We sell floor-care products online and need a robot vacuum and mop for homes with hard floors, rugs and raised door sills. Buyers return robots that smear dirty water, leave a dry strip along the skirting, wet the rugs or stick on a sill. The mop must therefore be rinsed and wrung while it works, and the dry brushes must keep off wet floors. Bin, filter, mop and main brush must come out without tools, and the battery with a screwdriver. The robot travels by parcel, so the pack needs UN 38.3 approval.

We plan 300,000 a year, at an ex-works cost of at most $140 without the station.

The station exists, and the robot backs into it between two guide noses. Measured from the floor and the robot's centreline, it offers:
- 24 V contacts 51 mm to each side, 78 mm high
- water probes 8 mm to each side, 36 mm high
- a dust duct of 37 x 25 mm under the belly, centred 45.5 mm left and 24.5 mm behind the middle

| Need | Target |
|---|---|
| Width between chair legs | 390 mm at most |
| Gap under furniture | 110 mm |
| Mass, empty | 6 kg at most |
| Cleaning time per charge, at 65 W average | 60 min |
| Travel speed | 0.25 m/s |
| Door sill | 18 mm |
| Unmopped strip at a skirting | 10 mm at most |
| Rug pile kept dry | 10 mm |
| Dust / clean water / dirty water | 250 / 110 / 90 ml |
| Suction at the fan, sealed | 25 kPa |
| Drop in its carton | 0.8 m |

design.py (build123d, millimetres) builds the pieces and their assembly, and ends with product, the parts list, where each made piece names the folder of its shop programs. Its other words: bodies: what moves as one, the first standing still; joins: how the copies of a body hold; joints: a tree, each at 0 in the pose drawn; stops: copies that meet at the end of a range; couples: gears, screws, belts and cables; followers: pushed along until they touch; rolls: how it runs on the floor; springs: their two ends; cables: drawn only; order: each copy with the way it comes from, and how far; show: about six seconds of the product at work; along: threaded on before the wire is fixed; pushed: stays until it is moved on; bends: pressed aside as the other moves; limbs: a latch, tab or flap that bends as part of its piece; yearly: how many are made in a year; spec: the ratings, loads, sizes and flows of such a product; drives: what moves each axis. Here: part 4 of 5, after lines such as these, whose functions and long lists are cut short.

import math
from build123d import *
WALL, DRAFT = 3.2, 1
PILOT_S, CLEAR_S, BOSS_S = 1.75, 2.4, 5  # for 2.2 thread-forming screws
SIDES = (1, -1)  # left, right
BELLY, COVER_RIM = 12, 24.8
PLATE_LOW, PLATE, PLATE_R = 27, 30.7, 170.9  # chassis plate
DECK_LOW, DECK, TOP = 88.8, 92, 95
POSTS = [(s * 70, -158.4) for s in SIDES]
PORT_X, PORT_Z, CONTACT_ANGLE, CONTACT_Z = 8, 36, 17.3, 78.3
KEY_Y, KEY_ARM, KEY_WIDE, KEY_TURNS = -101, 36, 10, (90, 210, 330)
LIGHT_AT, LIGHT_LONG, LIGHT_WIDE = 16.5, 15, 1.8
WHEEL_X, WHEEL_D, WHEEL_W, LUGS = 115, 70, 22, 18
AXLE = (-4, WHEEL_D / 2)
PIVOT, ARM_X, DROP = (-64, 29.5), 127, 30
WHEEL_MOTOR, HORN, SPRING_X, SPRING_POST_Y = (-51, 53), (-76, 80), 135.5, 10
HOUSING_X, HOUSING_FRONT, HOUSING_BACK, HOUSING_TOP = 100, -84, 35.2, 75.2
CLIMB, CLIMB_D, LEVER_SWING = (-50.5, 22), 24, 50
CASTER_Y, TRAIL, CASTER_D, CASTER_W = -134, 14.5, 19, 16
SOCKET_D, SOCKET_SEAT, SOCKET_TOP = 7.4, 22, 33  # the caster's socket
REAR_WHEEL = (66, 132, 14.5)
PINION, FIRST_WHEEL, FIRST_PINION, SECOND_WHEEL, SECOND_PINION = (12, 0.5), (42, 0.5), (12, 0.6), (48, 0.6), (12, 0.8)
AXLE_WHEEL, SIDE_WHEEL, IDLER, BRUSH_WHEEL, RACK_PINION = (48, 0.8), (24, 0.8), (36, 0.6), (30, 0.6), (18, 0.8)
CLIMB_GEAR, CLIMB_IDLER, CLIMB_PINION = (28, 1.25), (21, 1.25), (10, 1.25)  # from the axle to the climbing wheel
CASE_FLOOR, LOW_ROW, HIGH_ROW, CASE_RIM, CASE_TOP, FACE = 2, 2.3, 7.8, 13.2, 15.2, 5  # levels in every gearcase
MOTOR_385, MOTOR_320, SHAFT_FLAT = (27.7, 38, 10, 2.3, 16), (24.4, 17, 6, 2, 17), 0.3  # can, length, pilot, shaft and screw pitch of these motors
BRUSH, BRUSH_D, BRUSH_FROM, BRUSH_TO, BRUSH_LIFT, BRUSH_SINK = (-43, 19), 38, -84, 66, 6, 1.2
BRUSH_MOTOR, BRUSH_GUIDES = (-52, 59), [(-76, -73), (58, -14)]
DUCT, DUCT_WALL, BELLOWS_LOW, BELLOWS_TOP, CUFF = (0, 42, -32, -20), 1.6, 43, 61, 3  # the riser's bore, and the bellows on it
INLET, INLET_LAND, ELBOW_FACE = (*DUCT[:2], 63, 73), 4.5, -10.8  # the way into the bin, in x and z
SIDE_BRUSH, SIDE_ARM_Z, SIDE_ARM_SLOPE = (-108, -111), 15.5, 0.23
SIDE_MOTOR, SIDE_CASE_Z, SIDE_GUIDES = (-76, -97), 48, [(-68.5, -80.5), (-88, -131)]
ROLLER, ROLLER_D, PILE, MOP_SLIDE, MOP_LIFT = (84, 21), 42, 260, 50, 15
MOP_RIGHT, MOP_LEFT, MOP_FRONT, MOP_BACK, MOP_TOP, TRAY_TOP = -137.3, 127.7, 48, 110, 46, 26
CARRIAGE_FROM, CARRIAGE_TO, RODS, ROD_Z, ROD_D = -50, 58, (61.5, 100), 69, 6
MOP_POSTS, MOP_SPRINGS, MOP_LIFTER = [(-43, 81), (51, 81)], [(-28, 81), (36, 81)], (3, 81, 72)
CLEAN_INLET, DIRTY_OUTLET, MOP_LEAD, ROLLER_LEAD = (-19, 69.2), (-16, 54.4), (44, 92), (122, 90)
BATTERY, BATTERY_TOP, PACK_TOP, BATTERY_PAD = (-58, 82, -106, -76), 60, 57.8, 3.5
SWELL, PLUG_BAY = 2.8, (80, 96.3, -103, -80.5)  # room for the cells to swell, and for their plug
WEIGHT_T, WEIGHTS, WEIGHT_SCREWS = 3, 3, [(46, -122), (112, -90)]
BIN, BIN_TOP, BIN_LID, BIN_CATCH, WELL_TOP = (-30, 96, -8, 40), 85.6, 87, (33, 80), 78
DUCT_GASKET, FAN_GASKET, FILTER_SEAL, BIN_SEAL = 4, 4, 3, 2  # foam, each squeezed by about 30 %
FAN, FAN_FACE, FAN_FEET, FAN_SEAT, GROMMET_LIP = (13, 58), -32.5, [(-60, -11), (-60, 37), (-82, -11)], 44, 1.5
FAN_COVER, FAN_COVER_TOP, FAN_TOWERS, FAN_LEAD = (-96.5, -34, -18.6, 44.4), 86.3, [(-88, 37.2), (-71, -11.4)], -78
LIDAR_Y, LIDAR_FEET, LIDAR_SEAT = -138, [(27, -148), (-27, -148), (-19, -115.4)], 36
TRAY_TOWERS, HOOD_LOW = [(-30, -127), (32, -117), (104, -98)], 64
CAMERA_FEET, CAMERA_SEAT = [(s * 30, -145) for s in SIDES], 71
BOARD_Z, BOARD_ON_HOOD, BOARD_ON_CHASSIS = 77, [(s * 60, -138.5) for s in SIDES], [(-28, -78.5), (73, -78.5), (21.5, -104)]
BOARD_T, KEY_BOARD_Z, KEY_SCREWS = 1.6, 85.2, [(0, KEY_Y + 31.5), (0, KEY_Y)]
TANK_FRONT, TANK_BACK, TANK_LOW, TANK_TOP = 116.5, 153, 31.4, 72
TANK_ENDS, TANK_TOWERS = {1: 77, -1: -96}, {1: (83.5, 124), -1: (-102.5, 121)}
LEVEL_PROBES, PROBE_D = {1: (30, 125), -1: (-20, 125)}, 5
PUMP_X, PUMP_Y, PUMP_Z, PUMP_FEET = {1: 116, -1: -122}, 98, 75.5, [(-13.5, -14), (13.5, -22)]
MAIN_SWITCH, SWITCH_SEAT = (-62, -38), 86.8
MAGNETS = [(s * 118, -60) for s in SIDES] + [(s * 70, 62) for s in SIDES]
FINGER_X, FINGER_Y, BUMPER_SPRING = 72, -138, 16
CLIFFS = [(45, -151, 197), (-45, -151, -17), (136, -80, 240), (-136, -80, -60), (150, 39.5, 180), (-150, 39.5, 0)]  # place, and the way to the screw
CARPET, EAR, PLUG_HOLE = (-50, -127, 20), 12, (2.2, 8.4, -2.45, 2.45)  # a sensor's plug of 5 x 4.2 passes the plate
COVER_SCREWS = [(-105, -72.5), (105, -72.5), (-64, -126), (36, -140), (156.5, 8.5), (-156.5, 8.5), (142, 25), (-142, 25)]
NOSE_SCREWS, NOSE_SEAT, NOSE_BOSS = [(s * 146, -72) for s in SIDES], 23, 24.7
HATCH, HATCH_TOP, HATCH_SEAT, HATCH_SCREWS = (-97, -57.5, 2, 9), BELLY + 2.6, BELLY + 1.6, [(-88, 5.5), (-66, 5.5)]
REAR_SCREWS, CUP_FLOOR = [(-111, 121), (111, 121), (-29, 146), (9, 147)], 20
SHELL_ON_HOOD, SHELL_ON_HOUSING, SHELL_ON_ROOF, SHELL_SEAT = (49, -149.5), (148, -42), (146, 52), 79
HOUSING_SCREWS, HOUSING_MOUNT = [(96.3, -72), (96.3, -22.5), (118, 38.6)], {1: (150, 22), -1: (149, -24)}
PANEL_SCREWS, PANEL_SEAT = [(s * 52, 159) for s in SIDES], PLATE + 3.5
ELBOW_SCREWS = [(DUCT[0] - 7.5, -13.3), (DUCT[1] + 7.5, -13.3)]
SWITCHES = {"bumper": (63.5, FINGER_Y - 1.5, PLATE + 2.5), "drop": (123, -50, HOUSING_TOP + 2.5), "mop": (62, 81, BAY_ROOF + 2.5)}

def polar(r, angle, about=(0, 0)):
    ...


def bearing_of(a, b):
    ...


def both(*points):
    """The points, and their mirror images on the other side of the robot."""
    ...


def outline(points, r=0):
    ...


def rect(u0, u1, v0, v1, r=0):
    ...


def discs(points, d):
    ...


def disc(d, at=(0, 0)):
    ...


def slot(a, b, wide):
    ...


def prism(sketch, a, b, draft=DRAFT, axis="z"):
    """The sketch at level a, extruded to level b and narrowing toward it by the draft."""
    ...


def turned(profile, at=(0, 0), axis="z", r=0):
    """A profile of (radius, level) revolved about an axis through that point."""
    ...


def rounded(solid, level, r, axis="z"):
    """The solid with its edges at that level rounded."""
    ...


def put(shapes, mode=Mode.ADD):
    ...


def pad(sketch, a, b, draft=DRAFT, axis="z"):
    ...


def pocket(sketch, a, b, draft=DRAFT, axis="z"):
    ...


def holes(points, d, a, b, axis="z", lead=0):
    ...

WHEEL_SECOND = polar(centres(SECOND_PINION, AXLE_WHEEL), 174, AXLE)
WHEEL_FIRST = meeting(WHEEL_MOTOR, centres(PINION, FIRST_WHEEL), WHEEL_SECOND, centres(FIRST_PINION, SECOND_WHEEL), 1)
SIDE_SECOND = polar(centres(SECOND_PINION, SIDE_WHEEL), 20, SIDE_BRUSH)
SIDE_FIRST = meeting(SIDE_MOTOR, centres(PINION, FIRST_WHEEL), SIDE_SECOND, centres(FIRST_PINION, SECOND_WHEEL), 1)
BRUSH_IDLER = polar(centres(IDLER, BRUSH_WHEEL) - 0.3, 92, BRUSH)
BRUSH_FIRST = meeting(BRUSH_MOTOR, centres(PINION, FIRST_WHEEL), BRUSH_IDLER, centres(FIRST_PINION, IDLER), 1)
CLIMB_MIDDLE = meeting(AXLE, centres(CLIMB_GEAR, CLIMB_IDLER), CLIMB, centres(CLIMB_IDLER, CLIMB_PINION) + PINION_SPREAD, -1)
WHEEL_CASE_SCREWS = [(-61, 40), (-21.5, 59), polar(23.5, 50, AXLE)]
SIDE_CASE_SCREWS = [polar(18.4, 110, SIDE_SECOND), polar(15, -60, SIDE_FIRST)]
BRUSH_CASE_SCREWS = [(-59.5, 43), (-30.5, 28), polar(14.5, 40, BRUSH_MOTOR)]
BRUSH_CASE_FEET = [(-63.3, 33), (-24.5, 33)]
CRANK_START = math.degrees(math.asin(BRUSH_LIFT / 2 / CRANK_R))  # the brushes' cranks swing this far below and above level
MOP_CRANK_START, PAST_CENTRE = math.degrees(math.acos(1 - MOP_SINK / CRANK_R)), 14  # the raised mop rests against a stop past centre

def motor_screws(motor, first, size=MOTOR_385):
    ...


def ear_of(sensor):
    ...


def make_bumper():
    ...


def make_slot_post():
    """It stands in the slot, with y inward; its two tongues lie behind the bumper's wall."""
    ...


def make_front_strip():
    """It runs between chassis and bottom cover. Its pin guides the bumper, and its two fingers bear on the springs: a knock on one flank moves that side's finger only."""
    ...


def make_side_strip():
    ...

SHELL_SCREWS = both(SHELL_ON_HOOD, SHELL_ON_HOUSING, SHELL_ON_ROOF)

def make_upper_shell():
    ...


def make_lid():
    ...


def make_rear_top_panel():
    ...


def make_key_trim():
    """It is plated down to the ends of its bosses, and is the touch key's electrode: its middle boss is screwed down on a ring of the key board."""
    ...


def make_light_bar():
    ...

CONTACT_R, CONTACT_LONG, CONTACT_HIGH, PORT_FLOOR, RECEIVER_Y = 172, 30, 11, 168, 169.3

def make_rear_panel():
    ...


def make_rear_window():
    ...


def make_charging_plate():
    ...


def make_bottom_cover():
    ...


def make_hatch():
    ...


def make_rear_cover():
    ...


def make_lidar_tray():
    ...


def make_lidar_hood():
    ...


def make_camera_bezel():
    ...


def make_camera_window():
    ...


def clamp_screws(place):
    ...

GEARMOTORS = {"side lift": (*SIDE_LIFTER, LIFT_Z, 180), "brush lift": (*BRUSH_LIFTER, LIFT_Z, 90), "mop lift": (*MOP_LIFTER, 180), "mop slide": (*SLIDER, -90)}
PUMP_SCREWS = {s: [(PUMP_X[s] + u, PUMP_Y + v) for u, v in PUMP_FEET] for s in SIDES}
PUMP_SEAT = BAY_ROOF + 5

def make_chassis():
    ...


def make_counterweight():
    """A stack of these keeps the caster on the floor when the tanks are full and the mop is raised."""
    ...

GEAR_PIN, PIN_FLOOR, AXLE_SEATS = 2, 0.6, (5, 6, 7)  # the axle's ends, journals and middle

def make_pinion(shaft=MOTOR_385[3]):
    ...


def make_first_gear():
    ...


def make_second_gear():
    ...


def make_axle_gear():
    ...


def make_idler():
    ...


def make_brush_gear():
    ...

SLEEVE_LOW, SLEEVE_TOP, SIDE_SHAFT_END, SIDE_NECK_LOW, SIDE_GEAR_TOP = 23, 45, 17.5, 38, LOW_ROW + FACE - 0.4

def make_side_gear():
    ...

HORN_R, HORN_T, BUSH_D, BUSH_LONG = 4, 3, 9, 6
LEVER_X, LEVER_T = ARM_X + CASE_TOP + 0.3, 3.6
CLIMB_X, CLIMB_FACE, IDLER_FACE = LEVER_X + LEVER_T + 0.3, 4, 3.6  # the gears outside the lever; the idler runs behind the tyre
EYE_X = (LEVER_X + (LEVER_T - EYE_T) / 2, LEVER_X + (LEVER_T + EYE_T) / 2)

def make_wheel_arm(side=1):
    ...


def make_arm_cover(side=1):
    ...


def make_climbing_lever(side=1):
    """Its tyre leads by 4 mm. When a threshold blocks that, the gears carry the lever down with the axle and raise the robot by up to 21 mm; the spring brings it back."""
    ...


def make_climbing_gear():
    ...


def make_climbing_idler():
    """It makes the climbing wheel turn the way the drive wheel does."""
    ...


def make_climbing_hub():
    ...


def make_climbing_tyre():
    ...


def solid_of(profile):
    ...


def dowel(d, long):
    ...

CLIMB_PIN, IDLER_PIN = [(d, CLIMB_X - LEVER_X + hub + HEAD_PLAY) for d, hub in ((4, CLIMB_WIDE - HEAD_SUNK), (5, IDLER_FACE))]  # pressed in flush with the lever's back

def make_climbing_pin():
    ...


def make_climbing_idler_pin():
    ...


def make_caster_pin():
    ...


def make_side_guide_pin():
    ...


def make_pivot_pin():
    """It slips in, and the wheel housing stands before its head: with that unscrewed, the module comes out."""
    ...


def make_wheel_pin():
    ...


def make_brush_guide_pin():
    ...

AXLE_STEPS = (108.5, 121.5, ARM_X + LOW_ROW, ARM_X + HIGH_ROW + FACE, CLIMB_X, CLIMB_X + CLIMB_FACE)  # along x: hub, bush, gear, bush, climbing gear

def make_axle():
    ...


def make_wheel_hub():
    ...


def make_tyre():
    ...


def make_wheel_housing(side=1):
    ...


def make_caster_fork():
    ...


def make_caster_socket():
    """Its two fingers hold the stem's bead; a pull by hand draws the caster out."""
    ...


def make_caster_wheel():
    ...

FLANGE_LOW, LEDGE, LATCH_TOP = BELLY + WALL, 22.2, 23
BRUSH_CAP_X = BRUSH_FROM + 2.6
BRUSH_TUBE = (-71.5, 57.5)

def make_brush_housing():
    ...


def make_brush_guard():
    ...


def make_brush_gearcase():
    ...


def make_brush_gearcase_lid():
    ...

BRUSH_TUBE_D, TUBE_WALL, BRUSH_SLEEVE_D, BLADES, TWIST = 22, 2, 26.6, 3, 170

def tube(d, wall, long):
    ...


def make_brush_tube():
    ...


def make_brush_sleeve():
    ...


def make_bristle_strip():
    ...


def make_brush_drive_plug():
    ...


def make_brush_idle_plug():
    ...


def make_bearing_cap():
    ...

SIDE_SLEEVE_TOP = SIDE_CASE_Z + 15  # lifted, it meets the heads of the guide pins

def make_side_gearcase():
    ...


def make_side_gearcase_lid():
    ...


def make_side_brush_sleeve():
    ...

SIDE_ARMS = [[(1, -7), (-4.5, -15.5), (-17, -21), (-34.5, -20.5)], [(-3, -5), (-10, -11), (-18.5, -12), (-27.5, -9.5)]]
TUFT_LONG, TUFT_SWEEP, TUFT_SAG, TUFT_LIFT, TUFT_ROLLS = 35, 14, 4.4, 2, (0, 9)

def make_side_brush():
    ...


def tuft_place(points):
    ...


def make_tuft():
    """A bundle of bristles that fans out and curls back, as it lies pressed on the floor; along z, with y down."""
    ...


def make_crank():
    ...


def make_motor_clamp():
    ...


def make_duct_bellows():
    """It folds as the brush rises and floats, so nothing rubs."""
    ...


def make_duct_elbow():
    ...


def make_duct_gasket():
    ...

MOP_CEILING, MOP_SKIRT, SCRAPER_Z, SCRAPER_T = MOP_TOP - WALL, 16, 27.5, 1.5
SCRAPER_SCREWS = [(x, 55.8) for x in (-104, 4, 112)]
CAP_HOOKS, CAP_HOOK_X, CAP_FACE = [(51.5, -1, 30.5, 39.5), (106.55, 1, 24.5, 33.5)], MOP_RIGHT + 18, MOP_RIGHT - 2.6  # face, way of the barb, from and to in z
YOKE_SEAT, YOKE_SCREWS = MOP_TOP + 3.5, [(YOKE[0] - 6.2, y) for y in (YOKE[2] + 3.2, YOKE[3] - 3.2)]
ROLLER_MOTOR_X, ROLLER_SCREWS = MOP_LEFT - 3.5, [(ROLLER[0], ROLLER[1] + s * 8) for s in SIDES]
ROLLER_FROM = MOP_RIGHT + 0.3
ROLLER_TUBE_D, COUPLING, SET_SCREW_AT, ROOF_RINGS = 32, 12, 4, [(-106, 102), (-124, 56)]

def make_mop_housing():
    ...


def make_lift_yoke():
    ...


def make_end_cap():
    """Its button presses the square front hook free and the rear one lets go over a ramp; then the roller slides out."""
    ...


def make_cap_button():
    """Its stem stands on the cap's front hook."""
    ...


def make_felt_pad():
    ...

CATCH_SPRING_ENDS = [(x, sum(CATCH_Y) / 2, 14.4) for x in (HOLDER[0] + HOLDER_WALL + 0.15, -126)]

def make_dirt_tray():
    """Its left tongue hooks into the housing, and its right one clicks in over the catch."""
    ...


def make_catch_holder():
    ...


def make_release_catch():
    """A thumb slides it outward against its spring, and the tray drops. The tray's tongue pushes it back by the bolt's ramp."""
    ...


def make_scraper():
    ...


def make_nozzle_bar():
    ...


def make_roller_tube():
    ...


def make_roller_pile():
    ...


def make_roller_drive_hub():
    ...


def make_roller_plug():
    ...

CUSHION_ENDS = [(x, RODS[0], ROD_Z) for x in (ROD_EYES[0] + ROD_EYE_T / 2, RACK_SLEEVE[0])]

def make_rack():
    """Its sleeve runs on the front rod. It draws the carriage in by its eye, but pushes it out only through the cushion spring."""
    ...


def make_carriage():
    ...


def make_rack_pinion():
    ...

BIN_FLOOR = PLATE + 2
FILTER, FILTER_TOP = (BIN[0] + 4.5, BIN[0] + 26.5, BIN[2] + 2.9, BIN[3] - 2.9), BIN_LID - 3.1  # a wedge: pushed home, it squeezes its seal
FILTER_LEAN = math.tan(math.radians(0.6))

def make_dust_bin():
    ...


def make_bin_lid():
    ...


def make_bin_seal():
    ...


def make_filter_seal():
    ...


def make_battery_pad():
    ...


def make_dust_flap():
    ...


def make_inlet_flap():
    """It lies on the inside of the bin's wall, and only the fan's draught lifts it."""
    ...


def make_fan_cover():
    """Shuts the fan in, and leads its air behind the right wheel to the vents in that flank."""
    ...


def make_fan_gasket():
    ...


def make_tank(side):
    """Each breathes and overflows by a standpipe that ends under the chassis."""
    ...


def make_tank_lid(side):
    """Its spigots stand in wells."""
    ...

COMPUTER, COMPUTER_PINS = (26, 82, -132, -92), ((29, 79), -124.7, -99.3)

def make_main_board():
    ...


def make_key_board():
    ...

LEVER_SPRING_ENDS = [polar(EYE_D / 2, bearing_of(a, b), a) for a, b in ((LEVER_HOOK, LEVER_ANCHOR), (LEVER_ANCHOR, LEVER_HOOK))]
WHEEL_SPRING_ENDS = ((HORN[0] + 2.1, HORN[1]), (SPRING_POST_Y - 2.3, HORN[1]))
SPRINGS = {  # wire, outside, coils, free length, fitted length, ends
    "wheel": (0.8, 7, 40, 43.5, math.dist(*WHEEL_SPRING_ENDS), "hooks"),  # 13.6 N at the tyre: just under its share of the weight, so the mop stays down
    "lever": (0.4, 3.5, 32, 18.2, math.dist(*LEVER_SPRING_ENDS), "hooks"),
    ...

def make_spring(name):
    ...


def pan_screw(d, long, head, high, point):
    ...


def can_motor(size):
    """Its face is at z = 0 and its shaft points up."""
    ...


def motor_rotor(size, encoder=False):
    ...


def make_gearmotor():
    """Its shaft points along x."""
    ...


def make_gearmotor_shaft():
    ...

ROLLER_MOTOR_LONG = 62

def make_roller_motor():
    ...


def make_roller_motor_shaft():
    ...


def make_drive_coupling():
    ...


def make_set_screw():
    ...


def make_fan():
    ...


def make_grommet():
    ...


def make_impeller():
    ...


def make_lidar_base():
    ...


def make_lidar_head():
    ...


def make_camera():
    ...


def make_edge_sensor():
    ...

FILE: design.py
def make_loudspeaker():
    x, y = HOUSING_MOUNT[1]
    with BuildPart() as part:
        pad(rect(y - 13, y + 12, 38, HOUSING_TOP + 2, 2), 159.6, 166.4, 0, "x")
        pocket(rect(y - 10, y + 9, 41, 70, 8), 166.4, 165.2, 30, "x")
        pad(slot((x, y), (x + 11, y), 7), HOUSING_TOP, HOUSING_TOP + 2, 0)
        holes([(x, y)], CLEAR_S, HOUSING_TOP, HOUSING_TOP + 2)
    return part.part


def floor_sensor(body, low):
    """It hangs under the chassis plate by its ear."""
    pad(body, 0, low - PLATE_LOW, 0)
    pad(slot((3, 0), (EAR, 0), 5.4), 0, -2, 0)
    holes([(EAR, 0)], CLEAR_S, 0, -2)


def make_cliff_sensor():
    with BuildPart() as part:
        floor_sensor(rect(-8, 8, -4, 4, 0.8), 19.6)
        pocket([rect(0.8, 6.8, -2.8, 2.8), rect(-6.8, -0.8, -2.8, 2.8)], 19.6 - PLATE_LOW, 20.4 - PLATE_LOW, 0)
    return part.part


def make_carpet_sensor():
    with BuildPart() as part:
        floor_sensor(disc(12.6), 14)
        holes([(0, 0)], 10, 14 - PLATE_LOW, 15 - PLATE_LOW)
    return part.part


def make_optical_switch():
    with BuildPart() as part:
        pad(rect(-2.5, 2.5, -3, 4.5), 0, 5, 0)
        pad(slot((0, 3), (0, 7.5), 5), 0, 2, 0)
        holes([(0, 7.5)], CLEAR_S, 0, 2)
    return part.part


def make_docking_receiver():
    with BuildPart() as part:
        pad(rect(-12, 12, -3.5, 3.5, 1), 0, 6, 0)
    return part.part


PUMP_PORTS = [(s * 4.5, 3.5) for s in SIDES]


def make_pump():
    """Along y, with its two spigots at y = 0 pointing back."""
    seat = PUMP_SEAT - PUMP_Z
    with BuildPart() as part:
        put(turned([(0, 0), (9.2, 0), (10, -0.8), (10, -22), (7.8, -22), (7.8, -40), (0, -40)], axis="y"))
        pad(discs(PUMP_PORTS, 3), 0, 4, 0, "y")
        pad([slot(p, (0, p[1]), 5.6) for p in PUMP_FEET], seat, seat + 2, 0)
        holes(PUMP_FEET, CLEAR_S, seat, seat + 2)
    return part.part


PACK_OUTLET = (BATTERY[1], BATTERY[1] + 5.4, PLUG_BAY[2] + 0.8, PLUG_BAY[2] + 4.8)

def make_battery():
    with BuildPart() as part:
        pad(rect(*BATTERY[2:], BELLY + WALL, PACK_TOP, 3), *BATTERY[:2], 0, "x")
        pad(rect(*PACK_OUTLET), 50, PACK_TOP - 2, 0)  # the leads leave its protection board here
    return part.part


def make_filter():
    x0, x1, y0, y1 = FILTER
    with BuildPart() as part:
        put(rounded(prism(rect(*FILTER), FILTER_TOP, BIN_FLOOR, 0.6), BIN_FLOOR, 1))
        pocket(rect(x0 - 1, x0 + 4, y0 + 3.6, y1 - 3.6), BIN_FLOOR + 3.2, FILTER_TOP - 3.2, 0)  # the clean air gathers here
        pocket([outline([(x1 + 0.1, y0 + 2.4 + 2.2 * k), (x0 + 5, y0 + 3.3 + 2.2 * k), (x1 + 0.1, y0 + 4.2 + 2.2 * k)]) for k in range(17)], BIN_FLOOR + 2.5, FILTER_TOP - 2.5, 0)
    return part.part


def make_computer():
    """It stands on two pin strips."""
    x0, x1, y0, y1 = COMPUTER
    with BuildPart() as part:
        pad([rect(x - 1.2, x + 1.2, *COMPUTER_PINS[1:]) for x in COMPUTER_PINS[0]], 0, 2.5, 0)
        pad(rect(*COMPUTER, 1), 2.5, 3.7, 0)
        pad(rect(x0 + 5, x1 - 5, y0 + 2, y1 - 2), 3.7, 7.8, 0)
        pocket([rect(x, x + 2, y0, y1) for x in range(x0 + 7, x1 - 7, 4)], 7.8, 5.4, 0)
    return part.part


def make_rocker_switch():
    with BuildPart() as part:
        pad(rect(-10.5, 10.5, -7.5, 7.5), 0, 2, 0)
        pad(rect(-9.5, 9.5, -6.35, 6.35), 0, -11, 0)
        pad([rect(s * 3.5 - 0.4, s * 3.5 + 0.4, -2.4, 2.4) for s in SIDES], -11, -17.1, 0)
        pad(outline([(-8.3, 2), (8.3, 2), (8.3, 5.1), (-8.3, 3.1)]), -5, 5, 0, "y")
    return part.part


def make_valve():
    """Its sleeve seals in the tank's spigot, and the station's probe opens its slit."""
    return solid_of([(1, 1.2), (4.6, 1.2), (4.6, 0), (2.53, 0), (2.53, -2), (2.2, -2), (2.2, -5), (0.6, -9), (0, -9), (0, -8), (1, -5)])


CHECK_VALVE_LONG = 15


def make_check_valve():
    """Its socket grips the mop's spigot. It opens at 2 kPa, six times the head of a full tank."""
    return solid_of([(1.53, 0), (3, 0), (3.25, 0.5), (3.25, 10), (1.5, 11), (1.5, CHECK_VALVE_LONG), (0.55, CHECK_VALVE_LONG), (0.55, 4), (1.53, 4)])


def make_strainer():
    """It hangs in the tray by its stem, and is rinsed when that is off."""
    return solid_of([(0, -15.6), (1.6, -15.6), (3, -14), (3, -3), (2.4, -2), (2.4, 0), (1.73, 0), (1.73, 2.6), (1.5, 3), (1, 3), (1, -3), (2.4, -4), (2.4, -13.5), (0, -15)])


def make_level_probe():
    return solid_of([(0, -38), (1.5, -38), (2, -37), (2, -4), (PROBE_D / 2, -3), (PROBE_D / 2, 0), (4, 0), (4, 2.6), (0, 2.6)])


# ---------------------------------------------------------------- Places

X, Y, Z = (1, 0, 0), (0, 1, 0), (0, 0, 1)
NAMES = {1: "left", -1: "right"}


def facing(point, way, across=None):
    return Plane(point, x_dir=across, z_dir=way).location


def up(point, z, turn=0):
    return Location((*point[:2], z), turn)


def down(point, z):
    return facing((*point[:2], z), (0, 0, -1))


def across(x, point, way=1, turn=0):
    """At x and (y, z), with the piece's axis along way * x."""
    return facing((x, *point), (way, 0, 0), Y) * Rot(0, 0, way * turn)


def on_arm(side, point, x=ARM_X, turn=0):
    return across(side * x, point, side, turn)


def train(*stages):
    """The turns at which the gears of a train mesh, from the output (at 0) back to the motor. A stage: driven gear, its centre, driving gear, its centre."""
    turns = [0]
    for driven, a, driving, b in stages:
        way = bearing_of(a, b)
        turns.append(way + 180 + 180 / driving[0] - (turns[-1] - way) * driven[0] / driving[0])
    return turns


def on_shaft(name, turn=0):
    x, y, z, way = GEARMOTORS[name]
    return Location((x, y, z), way) * facing((0, 0, 0), X, Y) * Rot(0, 0, turn)


def between(a, b):
    return facing(a, Vector(b) - Vector(a))


WHEEL_TURNS = train((AXLE_WHEEL, AXLE, SECOND_PINION, WHEEL_SECOND), (SECOND_WHEEL, WHEEL_SECOND, FIRST_PINION, WHEEL_FIRST), (FIRST_WHEEL, WHEEL_FIRST, PINION, WHEEL_MOTOR))
CLIMB_TURNS = train((CLIMB_GEAR, AXLE, CLIMB_IDLER, CLIMB_MIDDLE), (CLIMB_IDLER, CLIMB_MIDDLE, CLIMB_PINION, CLIMB))
BRUSH_TURNS = train((BRUSH_WHEEL, BRUSH, IDLER, BRUSH_IDLER), (IDLER, BRUSH_IDLER, FIRST_PINION, BRUSH_FIRST), (FIRST_WHEEL, BRUSH_FIRST, PINION, BRUSH_MOTOR))
SIDE_TURNS = train((SIDE_WHEEL, SIDE_BRUSH, SECOND_PINION, SIDE_SECOND), (SECOND_WHEEL, SIDE_SECOND, FIRST_PINION, SIDE_FIRST), (FIRST_WHEEL, SIDE_FIRST, PINION, SIDE_MOTOR))
SHAFT_TURNS = {"side lift": -CRANK_START, "brush lift": -CRANK_START, "mop lift": -90 - MOP_CRANK_START, "mop slide": -90}
LEVER_SPRING_X = sum(EYE_X) / 2
ROLLER_HUB_X = ROLLER_MOTOR_X - ROLLER_MOTOR_LONG - 1.3
SWITCH_PLACES = [(s * SWITCHES[n][0], *SWITCHES[n][1:]) for n in ("bumper", "drop") for s in SIDES] + [SWITCHES["mop"]]

SCREWS = {  # 2.9 x 9.5
    "cover": [down(p, CUP_FLOOR) for p in COVER_SCREWS + REAR_SCREWS],
    "shell": [up(p, SHELL_SEAT + 2) for p in SHELL_SCREWS],
    "housing": [up(p, PLATE + 2.5) for p in both(*HOUSING_SCREWS)],
    "panel": [up(p, PANEL_SEAT + 2.5) for p in PANEL_SCREWS],
    "fan cover": [up(p, FAN_COVER_TOP) for p in FAN_TOWERS],
    "lidar": [up(p, LIDAR_SEAT + 2) for p in LIDAR_FEET],
    "tank": [up(p, TANK_TOP + 2) for p in TANK_TOWERS.values()],
    "board": [up(p, BOARD_Z + BOARD_T) for p in BOARD_ON_HOOD + BOARD_ON_CHASSIS],
}
SMALL_SCREWS = {  # 2.2 x 6.5
    **{f"{NAMES[s]} arm": [on_arm(s, p, ARM_X + CASE_TOP) for p in WHEEL_CASE_SCREWS] for s in SIDES},
    "brush case": [across(BRUSH_TO + CASE_FLOOR, p) for p in BRUSH_CASE_FEET],
    "brush lid": [across(BRUSH_TO + CASE_TOP, p) for p in BRUSH_CASE_SCREWS],
    "side lid": [up(p, SIDE_CASE_Z + CASE_TOP) for p in SIDE_CASE_SCREWS],
    **{name: [up(p, place[2] + 2) for p in clamp_screws(place)] for name, place in GEARMOTORS.items()},
    "yoke": [up(p, YOKE_SEAT + 2) for p in YOKE_SCREWS],
    "scraper": [down(p, SCRAPER_Z) for p in SCRAPER_SCREWS],
    "elbow": [up(p, BELLOWS_TOP + 2) for p in ELBOW_SCREWS],
    "floor sensors": [down(ear_of(c), PLATE_LOW - 2) for c in [*CLIFFS, CARPET]],
    "switches": [up((x, y + 7.5), z + 2) for x, y, z in SWITCH_PLACES],
    "flanks": [up((s * HOUSING_MOUNT[s][0], HOUSING_MOUNT[s][1]), HOUSING_TOP + 2) for s in SIDES],
    "pumps": [up(p, PUMP_SEAT + 2) for s in SIDES for p in PUMP_SCREWS[s]],
    "camera": [up(p, CAMERA_SEAT + 2) for p in CAMERA_FEET],
    "key": [down(p, KEY_BOARD_Z) for p in KEY_SCREWS],
    "nose": [down(p, NOSE_SEAT) for p in NOSE_SCREWS],
    "hatch": [down(p, HATCH_SEAT) for p in HATCH_SCREWS],
}
MOTOR_SCREWS = {  # M2.5 x 5, with a locking patch
    **{f"{NAMES[s]} arm": [on_arm(s, p, ARM_X + CASE_FLOOR) for p in motor_screws(WHEEL_MOTOR, WHEEL_FIRST)] for s in SIDES},
    "brush": [across(BRUSH_TO + CASE_FLOOR, p) for p in motor_screws(BRUSH_MOTOR, BRUSH_FIRST)],
    "side": [up(p, SIDE_CASE_Z + CASE_FLOOR) for p in motor_screws(SIDE_MOTOR, SIDE_FIRST, MOTOR_320)],
    "roller": [across(ROLLER_MOTOR_X + 2, p) for p in ROLLER_SCREWS],
}


def every(groups):
    return [place for places in groups.values() for place in places]


def copies(piece, *numbers):
    return [f"{piece}-{n}" for n in numbers or (1,)]


def ones(*pieces, n=1):
    return [f"{piece}-{n}" for piece in pieces]


def members(piece, groups, *names):
    """The copies of a screw that belong to these groups."""
    owners = [name for name, places in groups.items() for _ in places]
    return [f"{piece}-{k + 1}" for k, owner in enumerate(owners) if owner in names]


def screws(*names):
    return members("Screw", SCREWS, *names)


def small(*names):
    return members("Small screw", SMALL_SCREWS, *names)


def metric(*names):
    return members("Motor screw", MOTOR_SCREWS, *names)


if __name__ == "__main__":
    pinion, first_gear, second_gear, axle_gear = make_pinion(), make_first_gear(), make_second_gear(), make_axle_gear()
    hub, tyre, axle = make_wheel_hub(), make_tyre(), make_axle()
    climbing_gear, climbing_idler, idler_pin = make_climbing_gear(), make_climbing_idler(), make_climbing_idler_pin()
    climbing_hub, climbing_tyre, climbing_pin, caster_wheel = make_climbing_hub(), make_climbing_tyre(), make_climbing_pin(), make_caster_wheel()
    wheel_motor, wheel_shaft, bush = can_motor(MOTOR_385), motor_rotor(MOTOR_385, True), tube(BUSH_D, 1.475, BUSH_LONG)
    gearmotor, gearmotor_shaft, crank, clamp = make_gearmotor(), make_gearmotor_shaft(), make_crank(), make_motor_clamp()
    inner_ring, outer_ring = tube(10.6, 1.3, 5), tube(16, 2.65, 5)
    bearings = [across(BRUSH_TO - 3.5, BRUSH), across(BRUSH_CAP_X + 1.9, BRUSH), across(ROLLER_FROM + 2, ROLLER)]
    post, light_bar, plate, bristles, tuft = make_slot_post(), make_light_bar(), make_charging_plate(), make_bristle_strip(), make_tuft()
    weight, grommet, probe = make_counterweight(), make_grommet(), make_level_probe()
    cliff_sensor, switch, pump, valve = make_cliff_sensor(), make_optical_switch(), make_pump(), make_valve()
    magnet = solid_of([(0, 0), (2.85, 0), (3, 0.2), (3, 2.8), (2.85, 3), (0, 3)])
    springs = {name: make_spring(name) for name in SPRINGS}
    gear_pin, pivot_pin, wheel_pin, brush_pin, side_pin, rod = dowel(GEAR_PIN, 14), make_pivot_pin(), make_wheel_pin(), make_brush_guide_pin(), make_side_guide_pin(), dowel(ROD_D, 168)
    screw, long_screw, weight_screw = [pan_screw(2.9, long, 5.5, 2.4, 2.3) for long in (9.5, 13, 16)]
    small_screw, small_long_screw, motor_screw = pan_screw(2.2, 6.5, 4.2, 1.8, 1.8), pan_screw(2.2, 9.5, 4.2, 1.8, 1.8), pan_screw(2.5, 5, 5, 2.1, 0.3)

    assembly = Compound(children=[
        make_chassis(),  # Chassis-1
        make_bottom_cover(),  # Bottom cover-1
        make_rear_cover(),  # Rear cover-1
        make_hatch(),  # Hatch-1
        make_upper_shell(),  # Upper shell-1
        make_lid(),  # Lid-1
        make_rear_top_panel(),  # Rear top panel-1
        make_key_trim(),  # Key trim-1
        *[up(polar(LIGHT_AT, a, (0, KEY_Y)), TOP - 3.5, a) * light_bar for a in KEY_TURNS],  # Light bar
        *[up(p, z) * magnet for z in (DECK - 2, DECK - 5.2) for p in MAGNETS],  # Magnet
        up(MAIN_SWITCH, SWITCH_SEAT) * make_rocker_switch(),  # Main switch-1
        up((0, 0), KEY_BOARD_Z) * make_key_board(),  # Key board-1
        up((0, 0), BOARD_Z) * make_main_board(),  # Main board-1
        up((0, 0), BOARD_Z + BOARD_T) * make_computer(),  # Computer module-1
        make_battery(),  # Battery-1
        up((0, 0), PACK_TOP) * make_battery_pad(),  # Battery pad-1
        *[up((0, 0), PLATE_LOW - WEIGHT_T * (k + 1)) * weight for k in range(WEIGHTS)],  # Counterweight
        make_bumper(),  # Bumper-1
        make_front_strip(),  # Front strip-1
        make_side_strip(),  # Side strip-1
        *[up(p, 0, bearing_of((0, 0), p) + 90) * post for p in POSTS],  # Slot post
        *[facing((s * FINGER_X, FINGER_Y, PLATE + 3.1), Y) * springs["bumper"] for s in SIDES],  # Bumper spring
        make_lidar_tray(),  # Lidar tray-1
        make_lidar_hood(),  # Lidar hood-1
        make_lidar_base(),  # Lidar base-1
        up((0, LIDAR_Y), 0) * make_lidar_head(),  # Lidar head-1
        make_camera(),  # Camera-1
        make_camera_bezel(),  # Camera bezel-1
        make_camera_window(),  # Camera window-1
        make_edge_sensor(),  # Edge sensor-1
        make_loudspeaker(),  # Loudspeaker-1
        *[up(c, PLATE_LOW, c[2]) * cliff_sensor for c in CLIFFS],  # Cliff sensor
        up(CARPET, PLATE_LOW, CARPET[2]) * make_carpet_sensor(),  # Carpet sensor-1
        *[Pos(*p) * switch for p in SWITCH_PLACES],  # Optical switch
        make_rear_panel(),  # Rear panel-1
        make_rear_window(),  # Rear window-1
        *[Rot(0, 0, s * CONTACT_ANGLE) * facing((0, CONTACT_R, CONTACT_Z), Y, X) * plate for s in SIDES],  # Charging plate
        facing((0, RECEIVER_Y, CONTACT_Z), (0, -1, 0), X) * make_docking_receiver(),  # Docking receiver-1
        *[facing((s * PORT_X, PORT_FLOOR, PORT_Z), Y) * valve for s in SIDES],  # Port valve
        # Wheel modules
        make_wheel_housing(1),  # Left wheel housing-1
        make_wheel_housing(-1),  # Right wheel housing-1
        make_wheel_arm(1),  # Left wheel arm-1
        make_wheel_arm(-1),  # Right wheel arm-1
        make_arm_cover(1),  # Left arm cover-1
        make_arm_cover(-1),  # Right arm cover-1
        make_climbing_lever(1),  # Left climbing lever-1
        make_climbing_lever(-1),  # Right climbing lever-1
        *[on_arm(s, WHEEL_MOTOR, turn=bearing_of(WHEEL_MOTOR, WHEEL_FIRST)) * wheel_motor for s in SIDES],  # Wheel motor
        *[on_arm(s, WHEEL_MOTOR, turn=WHEEL_TURNS[3]) * wheel_shaft for s in SIDES],  # Wheel motor rotor
        *[on_arm(s, WHEEL_MOTOR, turn=WHEEL_TURNS[3]) * pinion for s in SIDES],  # Pinion
        *[on_arm(s, WHEEL_FIRST, turn=WHEEL_TURNS[2]) * first_gear for s in SIDES],  # First gear
        *[on_arm(s, WHEEL_SECOND, turn=WHEEL_TURNS[1]) * second_gear for s in SIDES],  # Second gear
        *[on_arm(s, p, ARM_X + PIN_FLOOR) * gear_pin for s in SIDES for p in (WHEEL_FIRST, WHEEL_SECOND)],  # Gear pin
        *[on_arm(s, AXLE) * axle_gear for s in SIDES],  # Axle gear
        *[on_arm(s, AXLE, AXLE_STEPS[0]) * axle for s in SIDES],  # Axle
        *[on_arm(s, AXLE, x) * bush for x in (ARM_X + CASE_FLOOR - BUSH_LONG, ARM_X + CASE_RIM) for s in SIDES],  # Bush
        *[on_arm(s, AXLE, WHEEL_X) * hub for s in SIDES],  # Wheel hub
        *[on_arm(s, AXLE, WHEEL_X) * tyre for s in SIDES],  # Tyre
        *[on_arm(s, AXLE, CLIMB_X) * climbing_gear for s in SIDES],  # Climbing gear
        *[on_arm(s, CLIMB_MIDDLE, CLIMB_X, CLIMB_TURNS[1]) * climbing_idler for s in SIDES],  # Climbing idler
        *[on_arm(s, CLIMB_MIDDLE, LEVER_X + IDLER_PIN[1]) * idler_pin for s in SIDES],  # Climbing idler pin
        *[on_arm(s, CLIMB, CLIMB_X, CLIMB_TURNS[2]) * climbing_hub for s in SIDES],  # Climbing hub
        *[on_arm(s, CLIMB, CLIMB_X, CLIMB_TURNS[2]) * climbing_tyre for s in SIDES],  # Climbing tyre
        *[on_arm(s, CLIMB, LEVER_X + CLIMB_PIN[1]) * climbing_pin for s in SIDES],  # Climbing pin
        *[on_arm(s, PIVOT, 146.6) * pivot_pin for s in SIDES],  # Pivot pin
        *[between(*[(s * SPRING_X, *p) for p in WHEEL_SPRING_ENDS]) * springs["wheel"] for s in SIDES],  # Wheel spring
        *[between(*[(s * LEVER_SPRING_X, *p) for p in LEVER_SPRING_ENDS]) * springs["lever"] for s in SIDES],  # Lever spring
        up((0, CASTER_Y), 0) * make_caster_fork(),  # Caster fork-1
        up((0, CASTER_Y), 0) * make_caster_socket(),  # Caster socket-1
        up((0, CASTER_Y), SOCKET_TOP + 0.05) * make_caster_pin(),  # Caster pin-1
        across(0, (CASTER_Y + TRAIL, CASTER_D / 2)) * caster_wheel,  # Caster wheel-1
        across(REAR_WHEEL[0], REAR_WHEEL[1:]) * caster_wheel,  # Caster wheel-2
        across(-11, (CASTER_Y + TRAIL, CASTER_D / 2)) * wheel_pin,  # Wheel pin-1
        across(REAR_WHEEL[0] - 11, REAR_WHEEL[1:]) * wheel_pin,  # Wheel pin-2
        # Main brush
        make_brush_housing(),  # Brush housing-1
        make_brush_guard(),  # Brush guard-1
        make_brush_gearcase(),  # Brush gearcase-1
        make_brush_gearcase_lid(),  # Brush gearcase lid-1
        make_duct_bellows(),  # Duct bellows-1
        make_duct_elbow(),  # Duct elbow-1
        facing((0, ELBOW_FACE + DUCT_GASKET, 0), (0, -1, 0), X) * make_duct_gasket(),  # Duct gasket-1
        across(BRUSH_TO, BRUSH_MOTOR, 1, bearing_of(BRUSH_MOTOR, BRUSH_FIRST)) * can_motor(MOTOR_385),  # Brush motor-1
        across(BRUSH_TO, BRUSH_MOTOR, 1, BRUSH_TURNS[3]) * motor_rotor(MOTOR_385),  # Brush motor rotor-1
        across(BRUSH_TO, BRUSH_MOTOR, 1, BRUSH_TURNS[3]) * pinion,  # Pinion-3
        across(BRUSH_TO, BRUSH_FIRST, 1, BRUSH_TURNS[2]) * first_gear,  # First gear-3
        across(BRUSH_TO, BRUSH_IDLER, 1, BRUSH_TURNS[1]) * make_idler(),  # Idler-1
        across(BRUSH_TO, BRUSH) * make_brush_gear(),  # Brush gear-1
        *[across(BRUSH_TO + PIN_FLOOR, p) * gear_pin for p in (BRUSH_FIRST, BRUSH_IDLER)],  # Gear pin
        across(BRUSH_TUBE[0], BRUSH) * make_brush_tube(),  # Brush tube-1
        across(BRUSH_TUBE[0], BRUSH) * make_brush_sleeve(),  # Brush sleeve-1
        *[across(BRUSH_TUBE[0], BRUSH, 1, 360 / BLADES * k) * bristles for k in range(BLADES)],  # Bristle strip
        across(BRUSH_TUBE[1], BRUSH) * make_brush_drive_plug(),  # Brush drive plug-1
        across(BRUSH_TUBE[0], BRUSH, -1) * make_brush_idle_plug(),  # Brush idle plug-1
        across(BRUSH_CAP_X, BRUSH) * make_bearing_cap(),  # Bearing cap-1
        *[place * inner_ring for place in bearings],  # Bearing inner ring
        *[place * outer_ring for place in bearings],  # Bearing outer ring
        *[up(p, FLANGE_LOW + 1.2) * brush_pin for p in BRUSH_GUIDES],  # Brush guide pin
        # Side brush
        make_side_gearcase(),  # Side gearcase-1
        make_side_gearcase_lid(),  # Side gearcase lid-1
        up(SIDE_MOTOR, SIDE_CASE_Z, bearing_of(SIDE_MOTOR, SIDE_FIRST)) * can_motor(MOTOR_320),  # Side motor-1
        up(SIDE_MOTOR, SIDE_CASE_Z, SIDE_TURNS[3]) * motor_rotor(MOTOR_320),  # Side motor rotor-1
        up(SIDE_MOTOR, SIDE_CASE_Z, SIDE_TURNS[3]) * make_pinion(MOTOR_320[3]),  # Side pinion-1
        up(SIDE_FIRST, SIDE_CASE_Z, SIDE_TURNS[2]) * first_gear,  # First gear-4
        up(SIDE_SECOND, SIDE_CASE_Z, SIDE_TURNS[1]) * second_gear,  # Second gear-3
        up(SIDE_BRUSH, SIDE_CASE_Z) * make_side_gear(),  # Side gear-1
        *[up(p, SIDE_CASE_Z + PIN_FLOOR) * gear_pin for p in (SIDE_FIRST, SIDE_SECOND)],  # Gear pin
        up(SIDE_BRUSH, 0) * make_side_brush_sleeve(),  # Side brush sleeve-1
        up(SIDE_BRUSH, 0) * make_side_brush(),  # Side brush-1
        *[up(SIDE_BRUSH, 0) * tuft_place(points) * Rot(0, 0, roll) * tuft for points, roll in zip(SIDE_ARMS, TUFT_ROLLS)],  # Tuft

        *[up(p, SIDE_SLEEVE_TOP + BRUSH_LIFT + 0.1) * side_pin for p in SIDE_GUIDES],  # Side guide pin
        # Lifts and slide: side brush, main brush, mop lift, mop slide
        *[up(place, place[2], place[3]) * gearmotor for place in GEARMOTORS.values()],  # Gearmotor
        *[on_shaft(name, turn) * gearmotor_shaft for name, turn in SHAFT_TURNS.items()],  # Gearmotor shaft
        *[up(place, place[2], place[3]) * clamp for place in GEARMOTORS.values()],  # Motor clamp
        *[on_shaft(name, SHAFT_TURNS[name]) * crank for name in ("side lift", "brush lift", "mop lift")],  # Crank
        on_shaft("mop slide", SHAFT_TURNS["mop slide"]) * make_rack_pinion(),  # Rack pinion-1
        # Mop
        make_rack(),  # Rack-1
        make_carriage(),  # Carriage-1
        between(*CUSHION_ENDS) * springs["cushion"],  # Cushion spring-1
        *[across(CARRIAGE_FROM - MOP_SLIDE - 5, (y, ROD_Z)) * rod for y in RODS],  # Guide rod
        *[up(p, MOP_TOP) * springs["mop"] for p in MOP_SPRINGS],  # Mop spring
        make_mop_housing(),  # Mop housing-1
        make_lift_yoke(),  # Lift yoke-1
        make_end_cap(),  # End cap-1
        across(CAP_FACE - 2, (0, 0)) * make_felt_pad(),  # Felt pad-1
        make_dirt_tray(),  # Dirt tray-1
        make_cap_button(),  # Cap button-1
        make_catch_holder(),  # Catch holder-1
        make_release_catch(),  # Release catch-1
        between(*CATCH_SPRING_ENDS) * springs["catch"],  # Catch spring-1
        up(DIRTY_OUTLET, TRAY_TOP + 0.4) * make_strainer(),  # Strainer-1
        up(CLEAN_INLET, MOP_TOP + 1) * make_check_valve(),  # Check valve-1
        up((0, 0), SCRAPER_Z) * make_scraper(),  # Scraper-1
        make_nozzle_bar(),  # Nozzle bar-1
        across(ROLLER_FROM, ROLLER) * make_roller_tube(),  # Roller tube-1
        across(ROLLER_FROM, ROLLER) * make_roller_pile(),  # Roller pile-1
        across(ROLLER_FROM, ROLLER) * make_roller_plug(),  # Roller plug-1
        across(ROLLER_HUB_X, ROLLER, -1) * make_roller_drive_hub(),  # Roller drive hub-1
        across(ROLLER_MOTOR_X, ROLLER, -1) * make_roller_motor(),  # Roller motor-1
        across(ROLLER_MOTOR_X, ROLLER, -1) * make_roller_motor_shaft(),  # Roller motor shaft-1
        across(ROLLER_HUB_X, ROLLER, -1) * make_drive_coupling(),  # Drive coupling-1
        across(ROLLER_HUB_X, ROLLER, -1) * facing((0, 5.5, SET_SCREW_AT), Y) * make_set_screw(),  # Set screw-1
        # Air and water
        make_dust_bin(),  # Dust bin-1
        make_bin_lid(),  # Bin lid-1
        make_dust_flap(),  # Dust flap-1
        make_inlet_flap(),  # Inlet flap-1
        up((0, 0), BIN_LID - BIN_SEAL) * make_bin_seal(),  # Bin seal-1
        make_filter(),  # Filter-1
        facing((FILTER[0] + 25.6 * FILTER_LEAN, (FILTER[2] + FILTER[3]) / 2, FILTER_TOP - 25.6), (-1, 0, -FILTER_LEAN), Y) * make_filter_seal(),  # Filter seal-1
        make_fan(),  # Fan-1
        across(FAN_FACE, FAN) * make_impeller(),  # Fan impeller-1
        across(FAN_FACE, FAN) * make_fan_gasket(),  # Fan gasket-1
        *[up(p, FAN_SEAT) * grommet for p in FAN_FEET],  # Fan grommet
        make_fan_cover(),  # Fan cover-1
        make_tank(1),  # Dirty tank-1
        make_tank(-1),  # Clean tank-1
        make_tank_lid(1),  # Dirty tank lid-1
        make_tank_lid(-1),  # Clean tank lid-1
        *[up(LEVEL_PROBES[s], TANK_TOP + 2) * probe for s in SIDES],  # Level probe
        Pos(PUMP_X[1], PUMP_Y, PUMP_Z) * pump,  # Water pump-1
        Pos(PUMP_X[-1], PUMP_Y, PUMP_Z) * make_pump(),  # Air pump-1
        # Screws
        *[place * screw for place in every(SCREWS)],  # Screw
        *[up(p, HOOD_LOW + WALL) * long_screw for p in TRAY_TOWERS],  # Long screw
        *[up(p, FAN_SEAT + 2 + GROMMET_LIP) * long_screw for p in FAN_FEET],  # Long screw
        *[down(p, PLATE_LOW - WEIGHTS * WEIGHT_T) * weight_screw for p in WEIGHT_SCREWS],  # Weight screw
        *[place * small_screw for place in every(SMALL_SCREWS)],  # Small screw
        down(SIDE_BRUSH, SIDE_SHAFT_END - 2.4) * small_long_screw,  # Small long screw-1
        *[place * motor_screw for place in every(MOTOR_SCREWS)],  # Motor screw
    ])


# ---------------------------------------------------------------- Product

WHITE, BLACK, BLUE, GREY, IVORY = "#eceef0 plastic", "#1c1c1e plastic", "#1f62c6 plastic", "#cfd0d2 plastic", "#efeadb plastic"
POM, PA, PA_GF = "acetal (POM)", "PA6", "PA6-GF30"
MADE = {
    ("PC-ABS", BLACK): ["Chassis", "Front strip", "Side strip", "Slot post", "Bottom cover", "Rear cover", "Hatch", "Lidar tray", "Lidar hood",
                        "Brush housing", "Brush guard", "Duct elbow", "Fan cover"],
    ("PC-ABS", WHITE): ["Bumper", "Upper shell", "Rear top panel", "Rear panel"],
    ("PC-ABS", GREY): ["Mop housing", "End cap", "Dirt tray", "Catch holder", "Nozzle bar"],
    ("PC-ABS", "#e9e5e5 plastic"): ["Lid"],
    ("ABS", "chrome"): ["Key trim"],
    ("ABS", BLACK): ["Camera bezel", "Brush drive plug", "Brush idle plug", "Bearing cap", "Motor clamp"],
    ("ABS", GREY): ["Roller plug", "Dirty tank lid", "Clean tank lid"],
    ("ABS", "clear"): ["Dirty tank", "Clean tank"],
    ("ABS", BLUE): ["Release catch", "Cap button"],
    ("PC", "#ffffff plastic"): ["Light bar"],
    ("PC", "#0b0b0d plastic"): ["Rear window"],
    ("PC", "clear"): ["Dust bin"],
    ("PC", GREY): ["Bin lid"],
    ("PC", "#101014 clear"): ["Camera window"],
    (PA_GF, BLACK): ["Left wheel housing", "Right wheel housing", "Left wheel arm", "Right wheel arm", "Left arm cover", "Right arm cover", "Caster fork", "Climbing gear", "Climbing hub",
                     "Brush gearcase", "Brush gearcase lid", "Side gearcase", "Side gearcase lid", "Crank", "Rack pinion", "Roller drive hub"],
    (PA_GF, "#b6b6b8 plastic"): ["Wheel hub"],
    (PA_GF, BLUE): ["Left climbing lever", "Right climbing lever"],
    (PA, BLUE): ["Side brush", "Side brush sleeve"],
    (PA, BLACK): ["Caster wheel"],
    (PA, IVORY): ["Pinion", "Side pinion", "Second gear", "Idler"],
    (POM, "#f6f6f2 plastic"): ["First gear", "Axle gear", "Brush gear", "Side gear", "Lift yoke", "Carriage", "Rack"],
    (POM, BLACK): ["Climbing idler", "Caster socket"],
    ("TPU", BLACK): ["Climbing tyre"],
    ("TPU", "#b6b6b8 plastic"): ["Tyre"],
    ("rubber NBR", BLUE): ["Brush sleeve"],
    ("silicone", "#111112 plastic"): ["Dust flap", "Inlet flap", "Duct bellows"],
    ("foam", "#3a3a3c plastic"): ["Duct gasket", "Fan gasket", "Bin seal", "Filter seal", "Battery pad"],
    ("felt", "#c4c4c6 plastic"): ["Felt pad"],
    ("aluminium 6063-T6", "aluminium"): ["Brush tube", "Roller tube"],
    ("brass C260", "nickel"): ["Charging plate"],
    ("stainless steel 304", "stainless steel"): ["Scraper", "Mop spring", "Catch spring", "Axle", "Wheel pin"],
    ("mild steel S235", "zinc steel"): ["Counterweight"],
    ("cold-heading steel C10C", "zinc steel"): ["Climbing pin", "Climbing idler pin", "Caster pin", "Pivot pin", "Brush guide pin"],
    ("cold-heading steel C10C", "blackened steel"): ["Side guide pin"],
    ("spring steel", "steel"): ["Wheel spring", "Lever spring", "Bumper spring", "Cushion spring"],
    ("FR4", "black"): ["Main board"],
    ("FR4", "green"): ["Key board"],
}


def bought(name, finish, material, grams, **more):
    return {"bought": name, "finish": finish, "material": material, "grams": grams, **more}


def tapped(apart, deep):
    return [{"male": False, "d": 2.5, "pitch": 0.45, "from": [0, s * apart / 2, 0], "to": [0, s * apart / 2, deep]} for s in SIDES]


WHEEL_MOTOR_NAME = "brushed DC motor 385, 14.4 V 6 W, 4500 rpm, 7 mNm rated, 32 mNm stall, with Hall encoder"
BRUSH_MOTOR_NAME = "brushed DC motor 385, 14.4 V 16 W, 10500 rpm, 14 mNm rated"
SIDE_MOTOR_NAME = "brushed DC motor 320, 14.4 V 1.5 W, 5600 rpm, 1.5 mNm rated"
GEARMOTOR_NAME = "N20 metal gear motor 380:1, 12 V 1 W, 60 rpm, 0.15 Nm rated, 3 x 7 shaft with a flat"
ROLLER_MOTOR_NAME = "brushless planetary gear motor 25 mm, 27:1, 14.4 V 10 W, 200 rpm, 0.3 Nm, with driver, Hall sensors and lip seal"
FAN_NAME = "brushless motor with suction fan, 14.4 V 100 W, 30 kPa, 16 l/s, with driver"
LIDAR_NAME = "time-of-flight lidar 5 V 1.5 W, with its motor and index sensor"
BOUGHT = {
    "Wheel motor": bought(WHEEL_MOTOR_NAME, "zinc steel", "steel", 60, threads=tapped(MOTOR_385[4], -3.6)),
    "Wheel motor rotor": bought(WHEEL_MOTOR_NAME, "steel", "steel", 34),
    "Brush motor": bought(BRUSH_MOTOR_NAME, "zinc steel", "steel", 58, threads=tapped(MOTOR_385[4], -3.6)),
    "Brush motor rotor": bought(BRUSH_MOTOR_NAME, "steel", "steel", 32),
    "Side motor": bought(SIDE_MOTOR_NAME, "blackened steel", "steel", 20, threads=tapped(MOTOR_320[4], -3.6)),
    "Side motor rotor": bought(SIDE_MOTOR_NAME, "steel", "steel", 8),
    "Gearmotor": bought(GEARMOTOR_NAME, "brass", "steel", 10),
    "Gearmotor shaft": bought(GEARMOTOR_NAME, "steel", "steel", 0.5),
    "Roller motor": bought(ROLLER_MOTOR_NAME, "zinc steel", "steel", 125, threads=tapped(16, 4)),
    "Roller motor shaft": bought(ROLLER_MOTOR_NAME, "stainless steel", "stainless steel", 2),
    "Fan": bought(FAN_NAME, "#55585c plastic", "PBT-GF30", 190),
    "Fan impeller": bought(FAN_NAME, "aluminium", "aluminium", 30),
    "Lidar base": bought(LIDAR_NAME, BLACK, "PC", 32),
    "Lidar head": bought(LIDAR_NAME, "#101018 plastic", "PC", 14),
    "Camera": bought("960p camera module with lamp and two line lasers, 5 V 1.5 W", "#202024 plastic", "PC", 38),
    "Computer module": bought("Linux computer module with Wi-Fi and heat sink, 5 V 3 W", "#30343a paint", "aluminium", 34),
    "Edge sensor": bought("3D edge sensor module 5 V 0.5 W", "#141416 plastic", "PC", 16),
    "Cliff sensor": bought("infrared cliff sensor 3.3 V", "#08080a plastic", "PC", 3),
    "Carpet sensor": bought("ultrasonic carpet sensor 5 V, with logic output", "#08080a plastic", "ABS", 5),
    "Optical switch": bought("reflective optical switch 3.3 V", BLACK, "PC", 1),
    "Docking receiver": bought("infrared docking receiver 3.3 V", BLACK, "PC", 3),
    "Loudspeaker": bought("boxed loudspeaker 8 ohm 2 W", BLACK, "ABS", 16),
    "Water pump": bought("diaphragm water pump 12 V 2 W", "#e8e8e8 plastic", "PP", 40),
    "Air pump": bought("diaphragm air pump 12 V 2 W", "#e8e8e8 plastic", "PP", 36),
    "Battery": bought("lithium-ion pouch pack 4S, 14.4 V 6400 mAh, with protection board and thermistor", "#26282c plastic", "PVC", 480),
    "Filter": bought("washable HEPA filter 42 x 51 x 22, mini-pleats of 0.026 m2 behind a pre-filter mesh", "#f4f4f0 paint", "ABS", 18),
    "Fan grommet": bought("rubber grommet 5.5 x 2 with a spacer sleeve 3.2", "black rubber", "rubber", 0.3),
    "Check valve": bought("check valve for 3 mm hose, opens at 2 kPa", "#e8e8e8 plastic", "PP", 0.5),
    "Strainer": bought("suction strainer 6 x 16, mesh 0.4", "#55585c plastic", "PP", 0.3),
    "Level probe": bought("capacitive level probe 5 x 38, 3.3 V, with pulse output, in an ABS sheath", BLACK, "ABS", 2),
    "Drive coupling": bought("hexagon hub 12 x 10 for a 4 mm shaft with a flat, tapped M3", "aluminium", "aluminium", 3,
                             threads=[{"male": False, "d": 3, "pitch": 0.5, "from": [0, COUPLING / 2, SET_SCREW_AT], "to": [0, 1.5, SET_SCREW_AT]}]),
    "Port valve": bought("silicone slit valve 5 mm", "#d8d8da plastic", "silicone", 0.2),
    "Roller pile": bought("nylon pile sleeve 42 x 32 x 260", "#b9b9bb paint", "fabric", 58),
    "Bristle strip": bought("nylon bristle strip 5 mm", "#2a2a2c plastic", "PA6", 2),
    "Tuft": bought("nylon bristle tuft 38 mm", "#4a4a4c plastic", "PA6", 0.4, flexible=True),
    "Bush": bought("sintered bronze bush 6 x 9 x 6", "bronze", "sintered bronze", 1.5),
    "Guide rod": bought("ground stainless rod 6 h6 x 168", "stainless steel", "stainless steel 420", 37),
    **{name: {"bought": size} for name, size in {
        "Main switch": "SWITCH rocker", "Magnet": "MAGNET 6x3", "Bearing inner ring": "BEARING 688", "Bearing outer ring": "BEARING 688",
        "Gear pin": "ISO2338 2x14", "Small screw": "TAPPING 2.2x6.5", "Small long screw": "TAPPING 2.2x9.5", "Long screw": "TAPPING 2.9x13",
        "Weight screw": "TAPPING 2.9x16", "Motor screw": "ISO7045 M2.5x5", "Set screw": "ISO4026 M3x4"}.items()},
    "Screw": {"bought": "TAPPING 2.9x9.5", "finish": "blackened steel"},
}


def hinge(name, on, at, axis, **more):
    return {"name": name, "type": "hinge", "on": on, "moves": name, "at": list(at), "axis": list(axis), **more}


def slide(name, on, at, axis, stroke, start=0, **more):
    return {"name": name, "type": "slide", "on": on, "moves": name, "at": list(at), "axis": list(axis), "range": [start, stroke], **more}


def geared(follows, drive, follower, driver, copies):
    return {"follows": follows, "drive": drive, "ratio": -driver[0] / follower[0], "between": copies}


def step(names, way=None, travel=40, **more):
    return {"put": [names] if isinstance(names, str) else names, **({"from": list(way), "travel": travel} if way else {}), **more}


def group(name, *steps):
    return {"group": name, "steps": list(steps)}


def pairs(kind, *names):
    return [[a, b, kind] for a, b in names]


DOWN, RIGHT, FRONT = (0, 0, -1), (-1, 0, 0), (0, -1, 0)
MOP_RAISED = 180 + PAST_CENTRE - MOP_CRANK_START
bodies, joints, joins, couples, stops, spring_ends, wheel_steps = {"body": []}, [], [], [], [], [], []
